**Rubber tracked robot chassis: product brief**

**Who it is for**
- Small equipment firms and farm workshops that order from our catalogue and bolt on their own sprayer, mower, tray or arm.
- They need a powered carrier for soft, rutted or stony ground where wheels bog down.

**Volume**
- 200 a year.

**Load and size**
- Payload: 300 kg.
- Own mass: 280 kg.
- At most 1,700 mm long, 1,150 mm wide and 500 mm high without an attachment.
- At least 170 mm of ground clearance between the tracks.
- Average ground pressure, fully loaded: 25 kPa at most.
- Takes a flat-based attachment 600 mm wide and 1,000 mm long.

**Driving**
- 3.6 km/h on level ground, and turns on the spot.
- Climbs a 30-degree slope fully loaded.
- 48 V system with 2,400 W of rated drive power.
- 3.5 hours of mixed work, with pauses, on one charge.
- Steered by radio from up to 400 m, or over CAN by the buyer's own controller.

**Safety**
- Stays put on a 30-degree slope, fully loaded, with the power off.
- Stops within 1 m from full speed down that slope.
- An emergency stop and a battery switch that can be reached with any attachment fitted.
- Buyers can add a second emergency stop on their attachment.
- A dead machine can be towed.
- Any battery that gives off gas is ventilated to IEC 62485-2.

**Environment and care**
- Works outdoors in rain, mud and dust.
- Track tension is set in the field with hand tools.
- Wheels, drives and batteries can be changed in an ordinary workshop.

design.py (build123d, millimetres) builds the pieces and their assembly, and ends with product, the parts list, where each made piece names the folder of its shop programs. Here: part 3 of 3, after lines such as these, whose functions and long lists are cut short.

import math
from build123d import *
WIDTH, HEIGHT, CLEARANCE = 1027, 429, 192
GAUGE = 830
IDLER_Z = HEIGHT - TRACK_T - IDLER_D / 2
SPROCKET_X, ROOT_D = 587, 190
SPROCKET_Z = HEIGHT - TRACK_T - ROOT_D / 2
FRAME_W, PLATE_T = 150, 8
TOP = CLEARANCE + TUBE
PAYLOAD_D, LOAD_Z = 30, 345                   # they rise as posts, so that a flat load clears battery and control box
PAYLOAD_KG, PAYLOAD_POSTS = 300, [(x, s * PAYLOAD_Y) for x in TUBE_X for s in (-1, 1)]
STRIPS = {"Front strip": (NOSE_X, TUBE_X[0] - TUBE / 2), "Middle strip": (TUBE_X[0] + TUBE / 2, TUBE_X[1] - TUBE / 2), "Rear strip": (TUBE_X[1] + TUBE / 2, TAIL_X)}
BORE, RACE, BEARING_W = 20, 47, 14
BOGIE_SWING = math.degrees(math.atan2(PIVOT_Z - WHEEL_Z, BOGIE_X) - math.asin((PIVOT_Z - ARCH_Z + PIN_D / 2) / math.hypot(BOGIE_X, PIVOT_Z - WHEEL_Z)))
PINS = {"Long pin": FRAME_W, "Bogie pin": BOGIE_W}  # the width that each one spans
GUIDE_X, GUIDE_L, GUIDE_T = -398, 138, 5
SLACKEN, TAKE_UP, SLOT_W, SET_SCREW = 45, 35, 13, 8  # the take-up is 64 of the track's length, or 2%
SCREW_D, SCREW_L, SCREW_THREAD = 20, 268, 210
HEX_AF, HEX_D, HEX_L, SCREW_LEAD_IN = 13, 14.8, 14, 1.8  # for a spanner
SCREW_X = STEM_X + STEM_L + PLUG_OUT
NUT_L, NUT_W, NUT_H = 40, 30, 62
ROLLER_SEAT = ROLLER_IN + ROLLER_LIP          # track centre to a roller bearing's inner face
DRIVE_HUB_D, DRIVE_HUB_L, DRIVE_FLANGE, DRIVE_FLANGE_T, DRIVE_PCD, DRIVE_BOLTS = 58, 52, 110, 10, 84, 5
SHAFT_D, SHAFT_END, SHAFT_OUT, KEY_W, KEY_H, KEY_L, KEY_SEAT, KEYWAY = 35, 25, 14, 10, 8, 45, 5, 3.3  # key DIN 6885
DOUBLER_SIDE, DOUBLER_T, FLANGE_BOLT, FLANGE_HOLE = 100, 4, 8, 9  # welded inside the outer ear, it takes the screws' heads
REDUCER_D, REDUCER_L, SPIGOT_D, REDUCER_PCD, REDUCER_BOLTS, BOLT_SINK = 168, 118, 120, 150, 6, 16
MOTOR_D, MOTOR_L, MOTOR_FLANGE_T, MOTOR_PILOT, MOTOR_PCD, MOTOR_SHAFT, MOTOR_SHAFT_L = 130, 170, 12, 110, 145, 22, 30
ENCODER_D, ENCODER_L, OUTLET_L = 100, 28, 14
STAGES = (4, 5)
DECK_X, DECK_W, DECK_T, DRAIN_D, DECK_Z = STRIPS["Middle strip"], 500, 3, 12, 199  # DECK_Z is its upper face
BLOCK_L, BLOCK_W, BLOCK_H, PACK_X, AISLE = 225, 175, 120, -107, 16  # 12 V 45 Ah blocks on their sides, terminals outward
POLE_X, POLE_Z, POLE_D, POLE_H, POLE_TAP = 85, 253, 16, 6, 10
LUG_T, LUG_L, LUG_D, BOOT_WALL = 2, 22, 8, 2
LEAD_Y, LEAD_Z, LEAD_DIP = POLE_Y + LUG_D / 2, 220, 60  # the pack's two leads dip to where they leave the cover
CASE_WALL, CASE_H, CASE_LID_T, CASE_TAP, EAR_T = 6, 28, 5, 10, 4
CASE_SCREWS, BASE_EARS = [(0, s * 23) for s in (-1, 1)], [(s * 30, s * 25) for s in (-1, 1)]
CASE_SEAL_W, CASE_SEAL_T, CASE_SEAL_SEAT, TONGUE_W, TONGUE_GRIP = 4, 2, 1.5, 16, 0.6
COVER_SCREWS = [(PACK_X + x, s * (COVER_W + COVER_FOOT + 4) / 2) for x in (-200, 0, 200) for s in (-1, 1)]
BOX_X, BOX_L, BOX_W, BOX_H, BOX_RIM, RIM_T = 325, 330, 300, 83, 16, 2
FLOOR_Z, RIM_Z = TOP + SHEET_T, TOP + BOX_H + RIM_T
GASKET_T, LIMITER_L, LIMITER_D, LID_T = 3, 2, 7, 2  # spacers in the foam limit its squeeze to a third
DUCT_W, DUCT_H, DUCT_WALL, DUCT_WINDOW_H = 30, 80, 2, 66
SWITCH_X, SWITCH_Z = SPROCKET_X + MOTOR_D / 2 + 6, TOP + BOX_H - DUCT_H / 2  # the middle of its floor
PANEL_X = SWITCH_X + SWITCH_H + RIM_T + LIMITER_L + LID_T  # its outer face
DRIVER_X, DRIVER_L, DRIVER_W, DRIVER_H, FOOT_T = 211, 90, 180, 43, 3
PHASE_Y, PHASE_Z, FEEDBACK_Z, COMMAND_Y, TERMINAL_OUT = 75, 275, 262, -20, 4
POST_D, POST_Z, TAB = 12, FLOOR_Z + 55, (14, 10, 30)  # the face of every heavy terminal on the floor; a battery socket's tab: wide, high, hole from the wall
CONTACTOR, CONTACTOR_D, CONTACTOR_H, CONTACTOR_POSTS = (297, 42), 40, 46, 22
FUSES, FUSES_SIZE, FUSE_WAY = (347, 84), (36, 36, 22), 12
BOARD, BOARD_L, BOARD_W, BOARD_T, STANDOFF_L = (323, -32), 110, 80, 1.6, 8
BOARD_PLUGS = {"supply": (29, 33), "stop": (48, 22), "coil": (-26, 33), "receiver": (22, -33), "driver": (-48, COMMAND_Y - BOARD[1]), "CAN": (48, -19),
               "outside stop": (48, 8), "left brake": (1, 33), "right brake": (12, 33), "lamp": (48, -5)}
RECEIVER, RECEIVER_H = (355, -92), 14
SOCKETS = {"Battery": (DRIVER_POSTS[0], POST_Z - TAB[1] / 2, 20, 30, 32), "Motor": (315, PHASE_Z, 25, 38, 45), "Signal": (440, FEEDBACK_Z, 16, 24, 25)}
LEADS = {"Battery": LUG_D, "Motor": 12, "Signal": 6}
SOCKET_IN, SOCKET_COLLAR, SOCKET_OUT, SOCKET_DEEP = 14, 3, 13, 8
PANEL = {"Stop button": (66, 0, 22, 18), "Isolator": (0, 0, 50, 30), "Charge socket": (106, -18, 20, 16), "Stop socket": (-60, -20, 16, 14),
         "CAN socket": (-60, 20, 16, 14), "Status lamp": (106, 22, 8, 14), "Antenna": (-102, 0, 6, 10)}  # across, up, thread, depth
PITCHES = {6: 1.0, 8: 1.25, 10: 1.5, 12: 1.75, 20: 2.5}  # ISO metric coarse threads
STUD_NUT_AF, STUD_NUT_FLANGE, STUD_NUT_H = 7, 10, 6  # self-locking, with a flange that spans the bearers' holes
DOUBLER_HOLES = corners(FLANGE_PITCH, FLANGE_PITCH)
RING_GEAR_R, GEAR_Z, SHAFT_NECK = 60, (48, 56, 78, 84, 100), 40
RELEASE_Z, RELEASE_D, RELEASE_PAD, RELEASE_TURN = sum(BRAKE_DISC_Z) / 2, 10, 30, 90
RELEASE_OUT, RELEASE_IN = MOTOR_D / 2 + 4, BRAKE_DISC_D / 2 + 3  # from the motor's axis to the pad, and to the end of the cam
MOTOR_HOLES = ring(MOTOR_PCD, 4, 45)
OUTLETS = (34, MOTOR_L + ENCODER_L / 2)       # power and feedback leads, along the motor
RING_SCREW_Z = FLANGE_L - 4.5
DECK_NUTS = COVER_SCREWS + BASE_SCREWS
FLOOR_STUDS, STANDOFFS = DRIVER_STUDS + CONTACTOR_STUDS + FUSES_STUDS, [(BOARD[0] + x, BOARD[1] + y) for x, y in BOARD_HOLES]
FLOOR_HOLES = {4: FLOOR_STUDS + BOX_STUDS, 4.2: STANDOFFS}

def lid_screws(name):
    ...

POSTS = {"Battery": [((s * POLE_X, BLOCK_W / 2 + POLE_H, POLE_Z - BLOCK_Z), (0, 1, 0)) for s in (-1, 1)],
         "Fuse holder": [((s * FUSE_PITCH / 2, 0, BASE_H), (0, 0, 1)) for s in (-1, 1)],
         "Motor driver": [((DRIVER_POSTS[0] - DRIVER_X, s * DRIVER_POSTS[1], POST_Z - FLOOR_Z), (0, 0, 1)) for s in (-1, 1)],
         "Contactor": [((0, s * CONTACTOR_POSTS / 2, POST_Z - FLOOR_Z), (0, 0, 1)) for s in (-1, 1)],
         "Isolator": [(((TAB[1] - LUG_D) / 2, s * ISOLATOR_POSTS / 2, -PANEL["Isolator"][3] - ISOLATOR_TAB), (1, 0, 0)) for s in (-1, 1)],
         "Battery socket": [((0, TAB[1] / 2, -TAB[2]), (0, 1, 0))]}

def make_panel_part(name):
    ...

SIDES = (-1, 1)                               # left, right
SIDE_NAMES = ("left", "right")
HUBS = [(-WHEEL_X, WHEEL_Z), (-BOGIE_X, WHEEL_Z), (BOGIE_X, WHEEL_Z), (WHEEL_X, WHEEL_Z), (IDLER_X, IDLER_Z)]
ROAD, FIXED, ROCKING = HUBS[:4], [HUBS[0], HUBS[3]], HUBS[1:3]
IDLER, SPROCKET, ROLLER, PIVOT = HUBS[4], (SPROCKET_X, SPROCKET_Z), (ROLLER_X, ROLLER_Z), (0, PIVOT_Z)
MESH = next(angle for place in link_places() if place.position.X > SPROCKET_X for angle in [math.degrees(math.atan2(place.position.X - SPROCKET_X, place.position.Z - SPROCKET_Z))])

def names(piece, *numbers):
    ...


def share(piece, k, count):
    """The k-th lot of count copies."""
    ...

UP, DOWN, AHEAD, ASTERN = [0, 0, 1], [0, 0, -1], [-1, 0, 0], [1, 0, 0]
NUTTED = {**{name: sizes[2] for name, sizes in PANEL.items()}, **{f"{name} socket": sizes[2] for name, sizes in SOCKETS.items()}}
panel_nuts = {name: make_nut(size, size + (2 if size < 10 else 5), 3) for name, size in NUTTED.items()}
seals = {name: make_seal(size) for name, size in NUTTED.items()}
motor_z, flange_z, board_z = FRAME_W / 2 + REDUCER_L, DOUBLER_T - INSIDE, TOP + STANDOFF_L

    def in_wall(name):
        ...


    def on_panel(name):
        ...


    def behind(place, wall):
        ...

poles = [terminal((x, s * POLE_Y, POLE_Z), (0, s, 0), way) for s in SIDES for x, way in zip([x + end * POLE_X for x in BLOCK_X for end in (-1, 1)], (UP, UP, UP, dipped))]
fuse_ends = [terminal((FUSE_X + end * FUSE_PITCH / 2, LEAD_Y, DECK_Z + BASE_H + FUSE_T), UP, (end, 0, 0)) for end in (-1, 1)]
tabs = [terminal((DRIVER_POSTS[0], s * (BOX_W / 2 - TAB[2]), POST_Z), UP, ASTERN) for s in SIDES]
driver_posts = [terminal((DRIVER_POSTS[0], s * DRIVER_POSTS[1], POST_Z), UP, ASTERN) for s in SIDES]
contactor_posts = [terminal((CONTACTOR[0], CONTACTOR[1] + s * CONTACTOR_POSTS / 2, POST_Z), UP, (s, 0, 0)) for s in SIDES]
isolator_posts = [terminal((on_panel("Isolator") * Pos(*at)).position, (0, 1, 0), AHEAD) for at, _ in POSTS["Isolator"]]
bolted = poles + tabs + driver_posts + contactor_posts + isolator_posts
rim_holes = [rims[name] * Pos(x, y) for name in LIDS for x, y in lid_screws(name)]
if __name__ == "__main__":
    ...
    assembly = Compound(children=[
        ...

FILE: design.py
        on_panel("Stop socket") * make_panel_part("Stop socket"),  # Stop socket-1
        on_panel("CAN socket") * make_panel_part("CAN socket"),  # CAN socket-1
        on_panel("Status lamp") * make_panel_part("Status lamp"),  # Status lamp-1
        on_panel("Antenna") * make_panel_part("Antenna"),  # Antenna-1
        on_panel("Stop button") * seals["Stop button"],  # Stop button seal-1
        on_panel("Isolator") * seals["Isolator"],  # Isolator seal-1
        on_panel("Charge socket") * seals["Charge socket"],  # Charge socket seal-1
        on_panel("Stop socket") * seals["Stop socket"],  # Stop socket seal-1
        on_panel("CAN socket") * seals["CAN socket"],  # CAN socket seal-1
        on_panel("Status lamp") * seals["Status lamp"],  # Status lamp seal-1
        on_panel("Antenna") * seals["Antenna"],  # Antenna seal-1
        behind(on_panel("Stop button"), LID_T) * panel_nuts["Stop button"],  # Stop button nut-1
        behind(on_panel("Isolator"), LID_T) * panel_nuts["Isolator"],  # Isolator nut-1
        behind(on_panel("Charge socket"), LID_T) * panel_nuts["Charge socket"],  # Charge socket nut-1
        behind(on_panel("Stop socket"), LID_T) * panel_nuts["Stop socket"],  # Stop socket nut-1
        behind(on_panel("CAN socket"), LID_T) * panel_nuts["CAN socket"],  # CAN socket nut-1
        behind(on_panel("Status lamp"), LID_T) * panel_nuts["Status lamp"],  # Status lamp nut-1
        behind(on_panel("Antenna"), LID_T) * panel_nuts["Antenna"],  # Antenna nut-1
    ])

    BLUE, BLACK, ZINC, STEEL, S355 = "#1f62b8 paint", "black paint", "zinc steel", "mild steel S235", "structural steel S355"

    def made(name, finish, material=STEEL, **more):
        return {name: {"folder": name.lower().replace(" ", "_"), "material": material, "finish": finish, **more}}

    def bought(name, what, finish=None, **more):
        return {name: {"bought": what, **({"finish": finish} if finish else {}), **more}}

    def thread(male, d, pitch, start, end):
        return {"male": male, "d": d, "pitch": pitch, "from": list(start), "to": list(end)}

    def tapped(name):
        return [thread(False, 6, 1, at, Vector(at) - Vector(way) * POLE_TAP) for at, way in POSTS.get(name, [])]

    REDUCER = "two-stage planetary reducer 168, ratio 20, 300 N m"
    MOTOR = "brushless motor 130, 48 V 1200 W 1800 rpm, with Hall sensors, encoder and spring-applied brake 12.5 N m, 48 V 20 W, with latching hand release and its switch"
    FLANGE = "flange bearing unit UCF205 with set screws"
    FUSE_CASE = "sealed MIDI fuse holder 70 V 200 A, IP67, with two M6 inserts, cover, and seal for leads of 8 mm"
    pieces = {}

    for piece in [
        *[made(name, BLUE) for name in ("Outer plate", "Inner plate", "Front strip", "Rear strip", "Payload bush", "Doubler", "Guide riser", "Guide cheek", "Guide cap",
                                        "Tension post", "Roller post")],
        *[made(name, BLUE) for name in ("Long spacer", "Pivot spacer", "Bearer", "Towing eye", "Deck", "Chock", "Clamp pillar")], *[made(name, BLUE, folder="cross_tube") for name in ("Front tube", "Rear tube")],
        *[made(name, BLACK) for name in ("Wheel disc", "Wheel rim", "Idler disc", "Bogie sleeve", "Short spacer", "Fork stem", "Stem plug", "Roller holder", "Roller axle",
                                         "Roller", "Sprocket hub")],
        made("Middle strip", BLUE, S355), *[made(name, BLACK, S355) for name in ("Fork leg", "Fork back", "Wheel hub", "Bogie plate")], made("Idler dish", BLACK, "steel DC01"),
        *[made(name, ZINC) for name in ("Bearing spacer", "Idler spacer", "Roller cap", "Battery clamp")], *[made(name, ZINC, "steel C45") for name in (*PINS, "Idler axle")],
        made("Lock slug", "brass", "brass C360"),
        made("Tension screw", "blackened steel", "steel C45", threads=[thread(True, SCREW_D, PITCHES[SCREW_D], (0, 0, SCREW_L - SCREW_THREAD), (0, 0, SCREW_L - HEX_L))]),
        made("Tension nut", BLUE, threads=[thread(False, SCREW_D, PITCHES[SCREW_D], (-NUT_L / 2, 0, IDLER_Z - TOP), (NUT_L / 2, 0, IDLER_Z - TOP))]),
        made("Sprocket", BLACK, "steel C45"),
        *[made(name, BLUE, "steel DC01") for name in ("Battery cover", "Control box", "Box rim", "Lid", "Switch box", "Panel rim", "Switch panel")], made("Cable duct", BLUE),
        *[made(name, "black foam", "foam") for name in ("Lid gasket", "Panel gasket", "Battery pad")], made("Control board", "green plastic", "FR4"),
        bought("Track", "rubber track belt 180 x 70 x 47 with forged cores and steel cords, 72 Shore A", "black rubber", material="rubber NR", grams=22000),
        bought("Battery", "sealed lead-acid battery 12 V 45 Ah", "black plastic", material="ABS", grams=13000, threads=tapped("Battery")),
        bought("Main fuse", "MIDI bolt-down fuse 70 V 100 A", "tin", material="copper", grams=6),
        bought("Fuse holder", FUSE_CASE, "black plastic", material="PBT-GF30 V0", grams=100,
               threads=tapped("Fuse holder") + [thread(False, 4, 0.7, (x, y, CASE_H), (x, y, CASE_H - CASE_TAP)) for x, y in CASE_SCREWS]),
        bought("Fuse cover", FUSE_CASE, "red plastic", material="PBT-GF30 V0", grams=20), bought("Fuse seal", FUSE_CASE, "black rubber", material="rubber EPDM"),
        bought("Cable lug", "insulated ring lug 16 mm2 M6", "tin", material="copper", grams=6), bought("Pole bolt", "ISO4017 M6x10"),
        bought("Pole boot", "clip-on terminal boot for a 16 mm pole", "black rubber", material="rubber EPDM"),
        bought("Lead grommet", "slide-in rubber grommet 9 x 16 x 1.5", "black rubber", material="rubber EPDM"),
        bought("Fuse block", "three-way blade fuse block 58 V with fuses 15 A, 3 A and 3 A", "black plastic", material="PBT-GF30 V0", grams=45),
        bought("Lid spacer", "plain spacer 4.3 x 7 x 2", "nickel", material="brass C360"),
        bought("Motor driver", "two-channel brushless motor driver 48 V, 80 A a channel, with CAN", "black anodised aluminium", material="aluminium 6063-T6", grams=950,
               threads=tapped("Motor driver")),
        bought("Contactor", "DC contactor 100 A, coil 12 V 4 W", "black plastic", material="PBT-GF30 V0", grams=190, threads=tapped("Contactor")),
        bought("Receiver", "radio receiver 2.4 GHz, 5 V, SBUS", "black plastic", material="ABS", grams=15),
        *[bought(name, what, finish, material="PA6", grams=grams, threads=[thread(True, PANEL[name][2], 1, (0, 0, 0), (0, 0, -8)), *tapped(name)]) for name, what, finish, grams in [
            ("Stop button", "short-body latching emergency stop button 22 mm, 1 NC, 3 A, IP65", "red plastic", 45), ("Isolator", "battery isolator switch 60 V 150 A, IP65", "black plastic", 180),
            ("Charge socket", "charge socket 20 mm, 2 poles, 15 A, with cap", "black plastic", 25), ("Stop socket", "stop loop socket 16 mm, 2 poles, 3 A, with bridging cap", "black plastic", 15),
            ("CAN socket", "CAN socket 16 mm, 4 poles, with cap", "black plastic", 15), ("Status lamp", "panel LED 8 mm, green, 2 V 5 mA", "green plastic", 4),
            ("Antenna", "puck antenna 2.4 GHz, through-hole, IP67", "black plastic", 20)]],
        *[piece for name, rating, grams in [("Battery", "1 pole, 120 A", 40), ("Motor", "3 poles of 60 A and 2 of 5 A", 70), ("Signal", "12 poles, shielded", 20)]
          for size in [SOCKETS[name][2]] for piece in (
            bought(f"{name} socket", f"keyed panel socket M{size}, {rating}, IP67", "black plastic", material="PA6", grams=grams,
                   threads=[thread(True, size, 1, (0, 0, 0), (0, 0, -8)), thread(True, size, 1, (0, 0, SOCKET_COLLAR), (0, 0, SOCKET_OUT)), *tapped(f"{name} socket")]),
            bought(f"{name} plug", f"keyed angled plug M{size} with cable clamp, {rating}, IP67", "black plastic", material="PA6", grams=grams,
                   threads=[thread(False, size, 1, (0, 0, SOCKET_COLLAR + 1), (0, 0, SOCKET_OUT))]))],
        *[bought(f"{name} nut", f"panel nut M{size} x 1", "nickel", material="brass C360", threads=[thread(False, size, 1, (0, 0, 0), (0, 0, 3))]) for name, size in NUTTED.items()],
        bought("Deck nut", "CLINCH M5"), bought("Rim nut", "CLINCH M4"), bought("Stud", "STUD M4x12"), bought("Standoff", "STANDOFF M3x8"),
        bought("Stud nut", "nylon-insert flange lock nut M4", ZINC, material="bolt steel 23MnB4", threads=[thread(False, 4, 0.7, (0, 0, 0), (0, 0, STUD_NUT_H))]),
        bought("Fuse screw", "ISO4017 M6x12"), bought("Fuse holder screw", "ISO4762 M5x12"), bought("Battery screw", "ISO7380 M6x16"),
        bought("Deck screw", "ISO4762 M5x8"), bought("Board screw", "ISO4762 M3x6"), bought("Lid screw", "ISO4762 M4x8"),
        bought("Ring screw", "ISO4026 M6x6"), bought("Fuse cover screw", "ISO4762 M4x12", ZINC),
        bought("Bearing inner ring", "BEARING 6204"), bought("Bearing outer ring", "BEARING 6204"),  # 2RS, sealed on both sides
        bought("Pin circlip", "circlip DIN 471 20 x 1.2", ZINC, material="spring steel"),
        bought("Roller circlip", "circlip DIN 472 47 x 1.75", "blackened steel", material="spring steel", flexible=True),
        bought("Bogie bush", "flanged sintered bronze bush 20 x 24 x 20, flange 28 x 2, bore E7", "bronze", material="sintered bronze"),
        bought("Keeper screw", "ISO4026 M8x16"), bought("Axle screw", "ISO10642 M10x25", "blackened steel"), bought("Cap bolt", "ISO4017 M12x25", ZINC),
        bought("Stop screw", "ISO4762 M12x30", ZINC), bought("Hub screw", "ISO4026 M8x8", "blackened steel"), bought("Holder screw", "ISO10642 M6x16", "blackened steel"),
        bought("Lock screw", "ISO4026 M8x8", "blackened steel"), bought("Sprocket screw", "ISO4762 M10x30", "blackened steel"), bought("Flange screw", "ISO4762 M8x30", "blackened steel"),
        bought("Flange nut", "serrated flange nut DIN 6923 M8", ZINC, material="bolt steel 23MnB4", threads=[thread(False, FLANGE_BOLT, PITCHES[FLANGE_BOLT], (0, 0, 0), (0, 0, 8))]),
        bought("Reducer screw", "ISO4762 M8x110", "blackened steel"), bought("Motor screw", "ISO4762 M8x25", "blackened steel"),
        bought("Key", "parallel key DIN 6885 A 10 x 8 x 45", "steel", material="steel C45"),
        bought("Flange bearing housing", FLANGE, BLACK, material="cast iron", grams=700), bought("Flange bearing ring", FLANGE, "steel", material="bearing steel 100Cr6", grams=110,
               threads=[thread(False, 6, 1, (-17, 0, RING_SCREW_Z), (-SHAFT_END / 2, 0, RING_SCREW_Z))]),
        bought("Reducer housing", REDUCER, BLACK, material="aluminium A356", grams=4600, threads=[thread(False, 8, 1.25, (x, y, REDUCER_L), (x, y, REDUCER_L - 16)) for x, y in MOTOR_HOLES]),
        bought("Reducer output", REDUCER, "blackened steel", material="alloy steel 42CrMo4", grams=2700), bought("Reducer carrier", REDUCER, "steel", material="alloy steel 42CrMo4", grams=850),
        bought("Reducer sun", REDUCER, "steel", material="alloy steel 42CrMo4", grams=150), bought("Reducer bearing", REDUCER, "steel", material="bearing steel 100Cr6", grams=370),
        bought("Reducer seal", REDUCER, "black rubber", material="rubber NBR", grams=25),
        bought("Motor housing", MOTOR, "dark grey paint", material="aluminium 6063-T6", grams=2100), bought("Motor stator", MOTOR, "copper", material="electrical steel M400-50A", grams=3000),
        bought("Motor rotor", MOTOR, "steel", material="steel C45", grams=1900), bought("Motor encoder", MOTOR, "black plastic", material="PBT-GF30", grams=80),
        bought("Motor bearing", MOTOR, "steel", material="bearing steel 100Cr6", grams=80),
        bought("Brake magnet", MOTOR, "blackened steel", material="mild steel S235", grams=1300), bought("Brake disc", MOTOR, "steel", material="steel C45", grams=200),
        bought("Brake lever", MOTOR, "red paint", material="steel C45", grams=60), bought("Brake plug", MOTOR, "black rubber", material="rubber NBR", grams=1),
    ]:
        pieces.update(piece)
    for name in NUTTED:  # each seal comes with its part
        pieces.update(bought(f"{name} seal", pieces[name]["bought"], "black rubber", material="rubber EPDM"))

    bodies, joints, couples, stops, drives, joins, order = {"frame": ["Front tube-1"]}, [], [], [], [], [], []

    def put(copies, way=None, travel=30, **more):
        return {"put": [copies] if isinstance(copies, str) else list(copies), **({"from": way, "travel": travel} if way else {}), **more}

    def both(copies, travel=30):
        """Two copies that go on from the two ends of a cross axle."""
        return [put(copy, [0, way, 0], travel) for copy, way in zip(copies, (-1, 1))]

    def every(piece, count):
        return share(piece, 0, count)

    def join(kind, one, *others):
        joins.extend([one, other, kind] for other in others)

    def hinge(name, on, copies, side, at, axis=(0, 1, 0), **more):
        bodies[name] = copies
        joints.append({"name": name, "type": "hinge", "on": on, "moves": name, "at": [at[0], side * GAUGE / 2, at[1]], "axis": list(axis), **more})

    # Screws in the running gear, the deck, the clamp pillars and the boxes' rims go in with threadlocker, all but the lock screws, which are loosened to set the tracks.
    # The frame: MIG welds, ground flush on top.
    order.append(put("Front tube-1"))
    for n in (1, 2):
        plates = [f"Outer plate-{n}", f"Inner plate-{n}"]
        order.append(put(plates, DOWN, 60))
        for plate in plates:
            join("weld", plate, "Front tube-1", "Rear tube-1", *[f"{strip}-{n}" for strip in STRIPS])
        join("weld", f"Middle strip-{n}", f"Guide riser-{n}", f"Tension post-{n}", f"Roller post-{n}")
        join("weld", f"Middle strip-{n}", "Front tube-1", "Rear tube-1")
        for cheek in share("Guide cheek", n - 1, 2):
            join("weld", cheek, f"Middle strip-{n}", f"Guide cap-{n}")
        join("weld", f"Tension post-{n}", f"Tension nut-{n}")
        join("weld", f"Outer plate-{n}", f"Doubler-{n}")
    deck_nuts, deck_stops = every("Deck nut", len(DECK_NUTS)), every("Chock", 4) + every("Clamp pillar", 2)
    join("press", "Deck-1", *deck_nuts)
    join("weld", "Deck-1", "Front tube-1", "Rear tube-1", *deck_stops)
    join("weld", "Front tube-1", *names("Payload bush", 1, 2), *every("Towing eye", 2))
    join("weld", "Rear tube-1", *names("Payload bush", 3, 4), *every("Bearer", 2))
    order += [put("Rear tube-1", UP, 60), {"group": "deck", "steps": [put("Deck-1"), put(deck_nuts, DOWN), put(deck_stops, UP)]}, put("@deck", UP, 60),
              put(every("Payload bush", 4), UP, 60), put(every("Bearer", 2), ASTERN), put(every("Towing eye", 2), AHEAD), put(names("Doubler", 1, 2), UP, 150)]
    order += [put([f"{name}-{n}" for name in lot for n in (1, 2)], UP, 100) for lot in (STRIPS, ["Guide riser", "Tension post", "Roller post"], ["Tension nut"])]
    order += [put(every("Guide cheek", 4), UP, 100), put(every("Guide cap", 2), UP, 100)]
    for k, s in enumerate(SIDES):
        for ends in (share("Long spacer", 2 * k, 2), share("Long spacer", 2 * k + 1, 2), share("Pivot spacer", k, 2)):
            for boss, way in zip(ends, (-1, 1)):
                join("weld", f"{'Outer' if way == s else 'Inner'} plate-{k + 1}", boss)
            order += both(ends)

    for k, (s, side) in enumerate(zip(SIDES, SIDE_NAMES)):
        n, out, back = k + 1, [0, s, 0], [0, -s, 0]
        one = lambda piece: f"{piece}-{n}"
        fixed = {}

        # Wheels and idler: discs or dishes welded to the hub, bearings pressed in. Each rim is welded to its disc first, inside the cup.
        for i, (at, name) in enumerate(zip(HUBS, ("wheel 1", "wheel 2", "wheel 3", "wheel 4", "idler"))):
            h, body = 5 * k + i, f"{side} {name}"
            hub_copy, spacer = f"Wheel hub-{h + 1}", f"Bearing spacer-{h + 1}"
            inner, outer = share("Bearing inner ring", h, 2), share("Bearing outer ring", h, 2)
            if at == IDLER:
                webs, treads, ends = share("Idler dish", k, 2), [one("Idler disc")], share("Idler spacer", k, 2)
                join("weld", one("Idler disc"), *webs)
                welded, axle = [put(treads, out, 80), *both(webs, 50)], [put(one("Idler axle"), out, 140), *both(ends)]
            else:
                webs, treads, ends = share("Wheel disc", 4 * k + i, 2), share("Wheel rim", 4 * k + i, 2), []
                for web, tread, way in zip(webs, treads, (-1, 1)):
                    join("weld", web, tread)
                    order.append({"group": f"{body} cup {way}", "steps": [put(tread), put(web, [0, -way, 0])]})
                welded, axle = both([f"@{body} cup {way}" for way in (-1, 1)], 50), []
            join("weld", hub_copy, *webs)
            join("press", hub_copy, *outer)
            order.append({"group": body, "steps": [put(hub_copy), *welded, put([inner[0], outer[0]], [0, -1, 0]), put(spacer, [0, 1, 0], 110), put([inner[1], outer[1]], [0, 1, 0]), *axle]})
            fixed[at] = [*inner, spacer, *ends]
            hinge(body, f"{side} fork" if at == IDLER else f"{side} bogie" if at in ROCKING else "frame", [hub_copy, *webs, *treads, *outer], s, at)
            couples.append({"follows": body, "drive": f"{side} sprocket", "between": [treads[-1], one("Sprocket")], "belt": one("Track")})

        def pinned(pin, clips):
            join("snap", pin, *clips)
            return [put(pin, out, 200), *both(clips)]

        # The bogie. Its bosses are TIG-welded from outside and dressed flush.
        cheeks, bushes, bogie_pins, bogie_clips = share("Bogie plate", k, 2), share("Bogie bush", k, 2), share("Bogie pin", k, 2), share("Pin circlip", 3 + k, 4)
        bogie_bosses = share("Short spacer", k, 4)
        join("weld", one("Bogie sleeve"), *cheeks)
        for j, cheek in enumerate(cheeks):
            join("weld", cheek, *bogie_bosses[j::2])
        join("press", one("Bogie sleeve"), *bushes)
        order.append({"group": f"{side} bogie", "steps": [put(one("Bogie sleeve")), *both(cheeks), *both(bogie_bosses[:2]), *both(bogie_bosses[2:]), *both(bushes), *[step for j in (0, 1) for step in
                                                          [put(f"@{side} wheel {j + 2}", DOWN, 100), *pinned(bogie_pins[j], bogie_clips[2 * j:2 * j + 2])]]]})
        hinge(f"{side} bogie", "frame", [one("Bogie sleeve"), *cheeks, *bogie_bosses, *bushes, *bogie_pins, *bogie_clips, *fixed[ROCKING[0]], *fixed[ROCKING[1]]], s, PIVOT,
              range=[-BOGIE_SWING, BOGIE_SWING], holds_by="load")
        stops += [{"joint": f"{side} bogie", "at": way * BOGIE_SWING, "between": [pin, one("Outer plate")]} for way, pin in zip((1, -1), bogie_pins)]
        for j, name in enumerate(("wheel 1", "wheel 4", "bogie")):
            order += [put(f"@{side} {name}", DOWN, 150), *pinned(f"Long pin-{3 * k + j + 1}", share("Pin circlip", 3 * k + j, 2))]

        # Carrier rollers.
        join("weld", one("Roller holder"), one("Roller axle"))
        steps = [put(one("Roller holder")), put(one("Roller axle"), out, 100)]
        for j, way in enumerate((-1, 1)):
            r, body, end = 2 * k + j + 1, f"{side} roller {j + 1}", [0, way, 0]
            rings = [f"Bearing inner ring-{20 + r}", f"Bearing outer ring-{20 + r}"]
            join("press", f"Roller-{r}", rings[1])
            join("snap", f"Roller-{r}", f"Roller circlip-{r}")
            order.append({"group": body, "steps": [put(f"Roller-{r}"), put(rings, end), put(f"Roller circlip-{r}", end)]})
            steps += [put("@" + body, end), put(f"Roller cap-{r}", end), put(f"Cap bolt-{r}", end)]
            hinge(body, "frame", [f"Roller-{r}", rings[1], f"Roller circlip-{r}"], s, ROLLER)
            joints[-1]["at"][1] += way * (ROLLER_SEAT + BEARING_W / 2)
            couples.append({"follows": body, "drive": f"{side} sprocket", "between": [f"Roller-{r}", one("Sprocket")], "belt": one("Track")})
        order += [{"group": f"{side} rollers", "steps": steps}, put(f"@{side} rollers", UP, 110), put(one("Holder screw"), AHEAD)]

        # Fork and tensioner.
        legs = share("Fork leg", k, 2)
        join("weld", one("Fork stem"), one("Fork back"), one("Stem plug"))
        join("weld", one("Fork back"), *legs)
        order += [{"group": f"{side} fork", "steps": [put(one("Fork stem")), put(one("Fork back"), AHEAD), *both(legs), put(one("Stem plug"), ASTERN), put(f"@{side} idler", AHEAD, 140),
                                                      *both(share("Axle screw", k, 2)),
                                                      put(one("Tension screw"), ASTERN), put(one("Keeper screw"), DOWN)]},
                  put(f"@{side} fork", AHEAD, 420),  # over its last stretch the tension screw is turned into its nut
                  put(one("Stop screw"), DOWN, 40), put(one("Lock slug"), UP), put(one("Lock screw"), UP)]
        bodies[f"{side} fork"] = [*legs, one("Fork back"), one("Fork stem"), one("Stem plug"), one("Keeper screw"), one("Idler axle"), *share("Axle screw", k, 2), *fixed[IDLER]]
        joints.append({"name": f"{side} tensioner", "type": "slide", "on": "frame", "moves": f"{side} fork", "at": [GUIDE_X + GUIDE_L / 2, s * GAUGE / 2, IDLER_Z], "axis": ASTERN,
                       "range": [-TAKE_UP, SLACKEN]})
        stops += [{"joint": f"{side} tensioner", "at": end, "between": [one("Fork stem"), one("Stop screw")]} for end in (-TAKE_UP, SLACKEN)]
        hinge(f"{side} tension screw", f"{side} fork", [one("Tension screw")], s, (SCREW_X, IDLER_Z), ASTERN, range=[-TAKE_UP * 360 / PITCHES[SCREW_D], SLACKEN * 360 / PITCHES[SCREW_D]],
              holds_by=[one("Lock slug"), one("Tension screw")])
        couples.append({"follows": f"{side} tensioner", "drive": f"{side} tension screw", "ratio": PITCHES[SCREW_D] / 360, "between": [one("Tension nut"), one("Tension screw")]})

        # The drive. The flange bearing floats on two loose screws until the reducer's shaft has centred it; then all four are tightened from outside.
        def flanged(upper):
            screws, nuts = [[copy for copy, (_, y) in zip(share(piece, k, 4), DOUBLER_HOLES) if (y * s > 0) == upper] for piece in ("Flange screw", "Flange nut")]
            return [put(screws, out, 40), put(nuts, path=[[0, -s * 14, 0], [0, 0, 200]])]

        reducer = [one("Reducer housing"), one("Reducer output"), one("Reducer carrier"), one("Reducer sun"), one("Reducer seal"), *share("Reducer bearing", k, 2)]
        order += [put([one("Flange bearing housing"), one("Flange bearing ring")], UP, 150), *flanged(False),
                  {"group": f"{side} sprocket", "steps": [put(one("Sprocket hub")), put(one("Sprocket"), out), put(share("Sprocket screw", k, DRIVE_BOLTS), out, 40)]},
                  put(f"@{side} sprocket", UP, 220),
                  {"group": f"{side} reducer", "steps": [put(reducer), put(one("Key"), [math.sin(math.radians(MESH)), 0, math.cos(math.radians(MESH))])]}, put(f"@{side} reducer", back, 170),
                  put(share("Reducer screw", k, REDUCER_BOLTS), path=[[0, -s * 130, 0], [0, 0, 250]]), *flanged(True), put(one("Ring screw"), AHEAD),
                  put(one("Hub screw"), [math.sin(math.radians(MESH)), 0, math.cos(math.radians(MESH))])]
        hinge(f"{side} sprocket", "frame", [one("Sprocket"), one("Sprocket hub"), *share("Sprocket screw", k, DRIVE_BOLTS), one("Key"), one("Hub screw"), one("Reducer output"),
                                            one("Flange bearing ring"), one("Ring screw")], s, SPROCKET)
        hinge(f"{side} carrier", "frame", [one("Reducer carrier")], s, SPROCKET)
        joints[-1]["at"][1] -= s * (FRAME_W / 2 + GEAR_Z[1])
        hinge(f"{side} rotor", "frame", [one("Motor rotor"), one("Brake disc"), one("Reducer sun")], s, SPROCKET)
        joints[-1]["at"][1] -= s * motor_z
        couples += [{"follows": f"{side} carrier", "drive": f"{side} sprocket", "ratio": STAGES[1], "between": [one("Reducer carrier"), one("Reducer output")], "unit": True},
                    {"follows": f"{side} rotor", "drive": f"{side} carrier", "ratio": STAGES[0], "between": [one("Reducer sun"), one("Reducer carrier")], "unit": True}]
        hinge(f"{side} brake release", "frame", [one("Brake lever")], s, (SPROCKET_X, SPROCKET_Z + RELEASE_OUT), (0, 0, -s), range=[0, RELEASE_TURN],
              holds_by=[one("Brake lever"), one("Motor housing")])
        joints[-1]["at"][1] -= s * (motor_z + RELEASE_Z)
        stops += [{"joint": f"{side} brake release", "at": end, "between": [one("Brake lever"), one("Motor housing")]} for end in (0, RELEASE_TURN)]
        drives.append({"joint": f"{side} sprocket", "by": [one("Motor stator"), one("Motor rotor")], "rated": 115, "peak": 230, "speed": 518, "brake": True})

    for k, s in enumerate(SIDES):
        n = k + 1
        order += [put([f"Motor {part}-{n}" for part in ("housing", "stator", "rotor", "encoder")] + [f"Brake {part}-{n}" for part in ("magnet", "disc", "lever", "plug")]
                      + share("Motor bearing", k, 2), path=[[0, -s * 35, 0], [0, 0, 200]])]
        order += [put(screw, path=[[0, -s * 30, 0], [x, 0, -s * y]]) for screw, (x, y) in zip(share("Motor screw", k, 4), MOTOR_HOLES)]
    order.append(put(names("Track", 1, 2), in_place="wound"))  # endless, and levered over the wheels with the idlers drawn back

    # The control box is wired on the bench. The switch panel takes its leads before it goes on; they are fed through the duct, and fixed through the lid's opening.
    def lugs_on(places, way):
        numbers = [k for k, place in enumerate(bolted, 1) if place in places]
        return [put(names("Cable lug", *numbers), way), put(names("Pole bolt", *numbers), way)]

    def by_lid(piece):
        """The copies round the lid, and those round the switch panel."""
        copies, split = every(piece, len(rim_holes)), len(lid_screws("Lid"))
        return copies[:split], copies[split:]

    studs, stud_nuts, inner_studs = every("Stud", len(FLOOR_HOLES[4])), every("Stud nut", len(FLOOR_HOLES[4])), len(FLOOR_STUDS)
    rim_nuts, limiters, lid_screws_on = by_lid("Rim nut"), by_lid("Lid spacer"), by_lid("Lid screw")
    join("weld", "Control box-1", "Box rim-1", "Cable duct-1")
    join("weld", "Switch box-1", "Panel rim-1", "Cable duct-1")
    join("press", "Box rim-1", *rim_nuts[0])
    join("press", "Panel rim-1", *rim_nuts[1])
    join("press", "Control box-1", *studs, *every("Standoff", 4))  # the standoffs are blind; drawn tapped through
    join("glue", "Control box-1", "Receiver-1")  # on double-sided foam tape
    order += [{"group": "switch panel", "steps": [put("Switch panel-1"), *[put([f"{name}-1", f"{name} seal-1"], ASTERN, 70) for name in PANEL],
                                                  put([f"{name} nut-1" for name in PANEL], AHEAD, 70), *lugs_on(isolator_posts, [0, 1, 0])]},
              {"group": "rim", "steps": [put("Box rim-1"), put(rim_nuts[0], DOWN)]},
              {"group": "panel rim", "steps": [put("Panel rim-1"), put(rim_nuts[1], AHEAD)]},
              {"group": "control box", "steps": [
                  put("Control box-1"), put(studs[:inner_studs] + every("Standoff", 4), DOWN), put(studs[inner_studs:], UP, 100),
                  put("Cable duct-1", ASTERN), put("Switch box-1", ASTERN), put("@rim", UP), put("@panel rim", ASTERN),
                  *[step for name in SOCKETS for n, s in enumerate(SIDES, 1) for step in (
                      put([f"{name} socket-{n}", f"{name} socket seal-{n}"], [0, s, 0], 50), put(f"{name} socket nut-{n}", path=[[0, -s * 40, 0], [0, 0, 100]]))],
                  put(["Motor driver-1", "Contactor-1", "Fuse block-1", "Receiver-1", "Control board-1"], UP, 100), put(stud_nuts[:inner_studs] + every("Board screw", 4), UP, 100),
                  put("Panel gasket-1", ASTERN), put(limiters[1], ASTERN), put("@switch panel", ASTERN, 90), put(lid_screws_on[1], ASTERN),
                  *lugs_on(tabs + driver_posts + contactor_posts, UP), put("Lid gasket-1", UP), put(limiters[0], UP), put("Lid-1", UP), put(lid_screws_on[0], UP)]},
              put("Fuse holder-1", UP, 150), put(every("Fuse holder screw", 2), UP, 150),
              put("@control box", UP, 170), put(stud_nuts[inner_studs:], DOWN), *both(every("Signal plug", 2), 15), *both(every("Motor plug", 2), 15)]

    # The battery. Each block gets its pads on the bench. Each pole is bolted from outside and gets its boot before the next is touched; the main fuse and the two plugs come last.
    for n in (1, 2, 3, 4):
        join("glue", f"Battery-{n}", *names("Battery pad", n, n + 4))  # self-adhesive
        order += [{"group": f"block {n}", "steps": [put(f"Battery-{n}"), put(f"Battery pad-{n}", AHEAD if n % 2 else ASTERN), put(f"Battery pad-{n + 4}", UP)]}, put(f"@block {n}", UP, 150)]
    order += [put(every("Battery clamp", 2), UP, 80), put(every("Battery screw", 2), UP)]
    for k, pole in enumerate(poles):
        join("clamp", f"Battery-{k // 2 + 1}", f"Pole boot-{k + 1}")
        order += [*lugs_on([pole], [0, SIDES[k // 4], 0]), put(f"Pole boot-{k + 1}", [0, SIDES[k // 4], 0])]
    order += [put(every("Lead grommet", 2), UP, 150), put("Battery cover-1", UP, 150), put(every("Deck screw", len(COVER_SCREWS)), UP, 150),
              put("Main fuse-1", UP, 150), put("Fuse seal-1", UP, 150), put(names("Cable lug", len(bolted) + 1, len(bolted) + 2), UP, 150), put(every("Fuse screw", 2), UP, 150),
              put("Fuse cover-1", path=[[0, 0, 20], [0, 10, 0], [0, 0, 130]]), put(every("Fuse cover screw", 2), UP, 150), *both(every("Battery plug", 2), 15)]

    # Supply rails
    #   48 V, 100 A: four blocks in series > main fuse > right battery plug > isolator > contactor > motor driver; minus goes by the left plug to the driver. Leads of 16 mm2.
    #   48 V, 15 A: charge socket > fuse block > the battery side of the isolator.
    #   48 V, 3 A: isolator's output > fuse block > supply plug of the control board, which also feeds the driver's logic and the encoders.
    #   12 V, 0.5 A, on the board, the stop loop: stop button > stop socket (its cap, or a button on the load) > contactor coil, arming relay, the brake switch's gate and the driver's enable input.
    #   48 V, 2 A, behind the arming relay: both brake coils (0.42 A each, switched by the board), and the precharge, by a PTC of 56 ohms and the third fuse, to the driver.
    #   5 V, 0.5 A, on the board: receiver, whose aerial lead goes to the antenna.  3.3 V: controller, CAN transceiver and status lamp.
    # A lever on each motor frees its brake for towing without power; the lever's switch, on the shielded lead, keeps the driver off meanwhile.
    # Downhill the drives charge the battery; the board watches the driver's bus, and above 57 V it slows the machine and sets the brakes.
    # Each motor: one channel of the driver, 30 A rated and 60 A peak, by a lead of 3 x 6 mm2 with two cores for the brake; its Hall sensors and encoder: a shielded lead to the same channel.
    # A lead of several cores is drawn as one cable; the small ring lugs of thin leads, and the braided sleeve round those in the duct, are left off
    RED, DARK, GREY = "red rubber", "black rubber", "grey rubber"
    BEND = 3.3                                # a cable's bends, in diameters
    cables = []

    def cable(d, finish, *points):
        """From the first point to the last, round the corners between."""
        points = [Vector(*p) for p in points]
        ways = [(b - a).normalized() for a, b in zip(points, points[1:])]
        through = [(points[0], ways[0])]
        for corner, before, after in zip(points[1:], ways, ways[1:]):
            half, radius = math.radians(before.get_angle(after)) / 2, BEND * d
            middle = corner + (after - before).normalized() * radius * (1 / math.cos(half) - 1)
            through += [(corner - before * radius * math.tan(half), before), (middle, (before + after).normalized()), (corner + after * radius * math.tan(half), after)]
        cables.append({"d": d, "finish": finish, "through": [["frame", list(at), list(way)] for at, way in [*through, (points[-1], ways[-1])]]})

    def from_lug(place, straight):
        """The end of a lug's barrel, and the first corner of its lead."""
        return [(place * Pos(LUG_L + run, 0, LUG_D / 2)).position for run in (0, straight)]

    def from_plug(name, k, straight):
        _, _, _, out, tail = SOCKETS[name]
        return [(in_wall(name)[k] * Pos(tail + run, 0, out)).position for run in (0, straight)]

    def from_socket(name, k, straight, aside=0):
        return [(in_wall(name)[k] * Pos(aside, 0, -SOCKET_IN - run)).position for run in (0, straight)]

    def from_board(name, z, aside=0):
        return [(BOARD[0] + BOARD_PLUGS[name][0] + aside, BOARD[1] + BOARD_PLUGS[name][1], height) for height in (board_z + BOARD_T, z)]

    def from_panel(name, back, lane, level, x, aside=0):
        """From a panel part to so far behind the panel, round the isolator, and along a lane in the top or bottom of the duct to x in the control box."""
        (y, up, _, depth), z = PANEL[name], SWITCH_Z + level * (DUCT_WINDOW_H / 2 - 3.5)
        return [*[(PANEL_X - run, y, SWITCH_Z + up + aside) for run in (depth, back)], (PANEL_X - back, lane, z), (x, lane, z)]

    def from_fuse(way, end, straight):
        """Ways -1, 0 and 1 of the fuse block are precharge, control and charge."""
        return [(FUSES[0] + end * (FUSES_SIZE[0] / 2 + run), FUSES[1] + way * FUSE_WAY, FLOOR_Z + FUSES_SIZE[2] - 4) for run in (0, straight)]

    def from_post(place, way, straight):
        """The side of a heavy terminal, under its lug."""
        return [place.position + Vector(way) * (POST_D / 2 + run) - (0, 0, TAB[1] / 2) for run in (0, straight)]

    def link(d, finish, start, end, *between):
        cable(d, finish, *start, *between, *end[::-1])

    turn, over_pack, under_lugs = BEND * LUG_D + 1, DECK_Z + BLOCK_H + LUG_D + 1 - POLE_Z - LUG_L, POST_Z - TAB[1] / 2
    link(LUG_D, DARK, from_lug(poles[0], over_pack), from_lug(poles[4], over_pack))
    dip = (POLE_Z - LEAD_Z) / math.sin(math.radians(LEAD_DIP)) - LUG_L
    link(LUG_D, RED, from_lug(poles[7], dip), from_lug(fuse_ends[0], 0)[:1])
    link(LUG_D, RED, from_lug(fuse_ends[1], turn + CASE_SEAL_W), from_plug("Battery", 1, turn))
    link(LUG_D, DARK, from_lug(poles[3], dip), from_plug("Battery", 0, turn), (from_plug("Battery", 0, turn)[1].X, -LEAD_Y, LEAD_Z))
    link(LUG_D, DARK, from_lug(tabs[0], turn), from_lug(driver_posts[0], turn))
    link(LUG_D, RED, from_lug(tabs[1], 170), from_lug(isolator_posts[1], 180))
    link(LUG_D, RED, from_lug(isolator_posts[0], 200), from_lug(contactor_posts[1], 30))
    link(LUG_D, RED, from_lug(contactor_posts[0], 16), from_lug(driver_posts[1], 16))
    for k, (s, side) in enumerate(zip(SIDES, SIDE_NAMES)):
        link(LUG_D, DARK, from_lug(poles[4 * k + 1], turn), from_lug(poles[4 * k + 2], turn))
        power, feedback = [[(SPROCKET_X - size / 2 - OUTLET_L - run, s * (GAUGE / 2 - motor_z - z), SPROCKET_Z) for run in (0, 22)] for size, z in zip((MOTOR_D, ENCODER_D), OUTLETS)]
        link(LEADS["Motor"], DARK, from_plug("Motor", k, 40), power)
        link(LEADS["Signal"], DARK, from_plug("Signal", k, feedback[1][0] - SOCKETS["Signal"][0] - SOCKETS["Signal"][4]), feedback)
        link(LEADS["Motor"], DARK, from_socket("Motor", k, BOX_W / 2 - SOCKET_IN - PHASE_Y), [(DRIVER_X + DRIVER_L / 2 + TERMINAL_OUT, s * PHASE_Y, PHASE_Z)])
        link(LEADS["Signal"], DARK, from_socket("Signal", k, 21), [(DRIVER_X, s * (DRIVER_W / 2 + TERMINAL_OUT + run), FEEDBACK_Z) for run in (0, 21)])
        link(3, GREY, from_socket("Motor", k, 0, 9)[:1], from_board(f"{side} brake", PHASE_Z))
    LEFT, RIGHT = (0, -1, 0), (0, 1, 0)
    link(2, RED, from_fuse(0, -1, 9), from_post(contactor_posts[1], RIGHT, 25), (*from_fuse(0, -1, 9)[1][:2], under_lugs))
    link(2, RED, from_fuse(0, 1, 16), from_board("supply", 281, -4))
    link(2, DARK, from_board("supply", under_lugs), from_post(driver_posts[0], ASTERN, 60))
    link(2, RED, from_fuse(-1, 1, 9), from_board("supply", 272, 4))
    link(2, RED, from_fuse(-1, -1, 8), from_post(contactor_posts[0], ASTERN, 18), (*from_fuse(-1, -1, 8)[1][:2], under_lugs))
    link(3, RED, from_panel("Charge socket", 30, 8, -1, 450, 3), from_fuse(1, 1, 35))
    link(3, RED, from_fuse(1, -1, 60), from_post(tabs[1], LEFT, 18), (*from_fuse(1, -1, 60)[1][:2], under_lugs))
    link(3, DARK, from_panel("Charge socket", 26, 3.5, -1, 405, -3), from_post(driver_posts[0], RIGHT, 50), (375, 14, under_lugs))
    link(4, GREY, from_board("coil", PHASE_Z), [(CONTACTOR[0], CONTACTOR[1] - CONTACTOR_D / 2, PHASE_Z)])
    link(4, GREY, from_board("driver", PHASE_Z), [(DRIVER_X + DRIVER_L / 2 + TERMINAL_OUT, COMMAND_Y, PHASE_Z)])
    for d, plug_name, name, back, lane in ((4, "stop", "Stop button", 31.5, 7), (3, "lamp", "Status lamp", 25, 2), (4, "CAN", "CAN socket", 27.5, -3.5)):
        lead = from_panel(name, back, lane, 1, 470)
        link(d, GREY, from_board(plug_name, lead[-1][2]), lead)
    link(4, GREY, from_board("outside stop", 272), from_panel("Stop socket", 27.5, -7, -1, 465))
    aerial = from_panel("Antenna", 32, -8.5, 1, 478)
    receiver_in, receiver_out = [[(RECEIVER[0] + x, RECEIVER[1], z) for z in (FLOOR_Z + RECEIVER_H, top)] for x, top in ((-10, 272), (15, aerial[-1][2]))]
    link(3, GREY, from_board("receiver", 272), receiver_in)
    link(2, DARK, receiver_out, aerial)

    def tensioning(travel):
        return {f"{side} tension screw": travel * 360 / PITCHES[SCREW_D] for side in SIDE_NAMES}

    product = {
        "name": "Rubber tracked robot chassis",
        "yearly": 200,
        "pieces": pieces,
        "bodies": bodies,
        "joins": joins,
        "joints": joints,
        "stops": stops,
        "couples": couples,
        "drives": drives,
        # The one rated load of 300 kg is bolted to all four posts, and each bears its share on its top face
        "tools": [{"on": f"Payload bush-{n}", "at": [x, y, LOAD_Z], "payload_kg": PAYLOAD_KG / len(PAYLOAD_POSTS)} for n, (x, y) in enumerate(PAYLOAD_POSTS, 1)],
        "carries": [{"on": every("Payload bush", 4), "newtons": 2950}],
        "rolls": {"along": AHEAD, "wheels": [[f"{side} sprocket", f"Sprocket-{k + 1}"] for k, side in enumerate(SIDE_NAMES)]},
        "cables": cables,
        "order": order,
        "show": [{"move": tensioning(25), "seconds": 0.6}, {"move": tensioning(0), "seconds": 0.6},
                 {"move": {"roll": 500}, "seconds": 1},
                 {"move": {"roll": 750, "left bogie": 8, "right bogie": -8}, "seconds": 0.5, "steady": True},
                 {"move": {"roll": 1000, "left bogie": -8, "right bogie": 8}, "seconds": 0.5, "steady": True},
                 {"move": {"roll": 1250, "left bogie": 0, "right bogie": 0}, "seconds": 0.6},
                 {"move": {"roll": 0}, "seconds": 2.2}],
        "spec": {"size": [1500, WIDTH, HEIGHT], "grams": 280000, "volts": 48, "watts": 2400,
                 "loads": [{"joint": f"{side} sprocket", "newton_metres": 230} for side in SIDE_NAMES]
                 + [{"on": f"Idler disc-{n}", "newtons": 5000, "way": ASTERN} for n in (1, 2)]},  # both runs of a track when its brake grips
    }
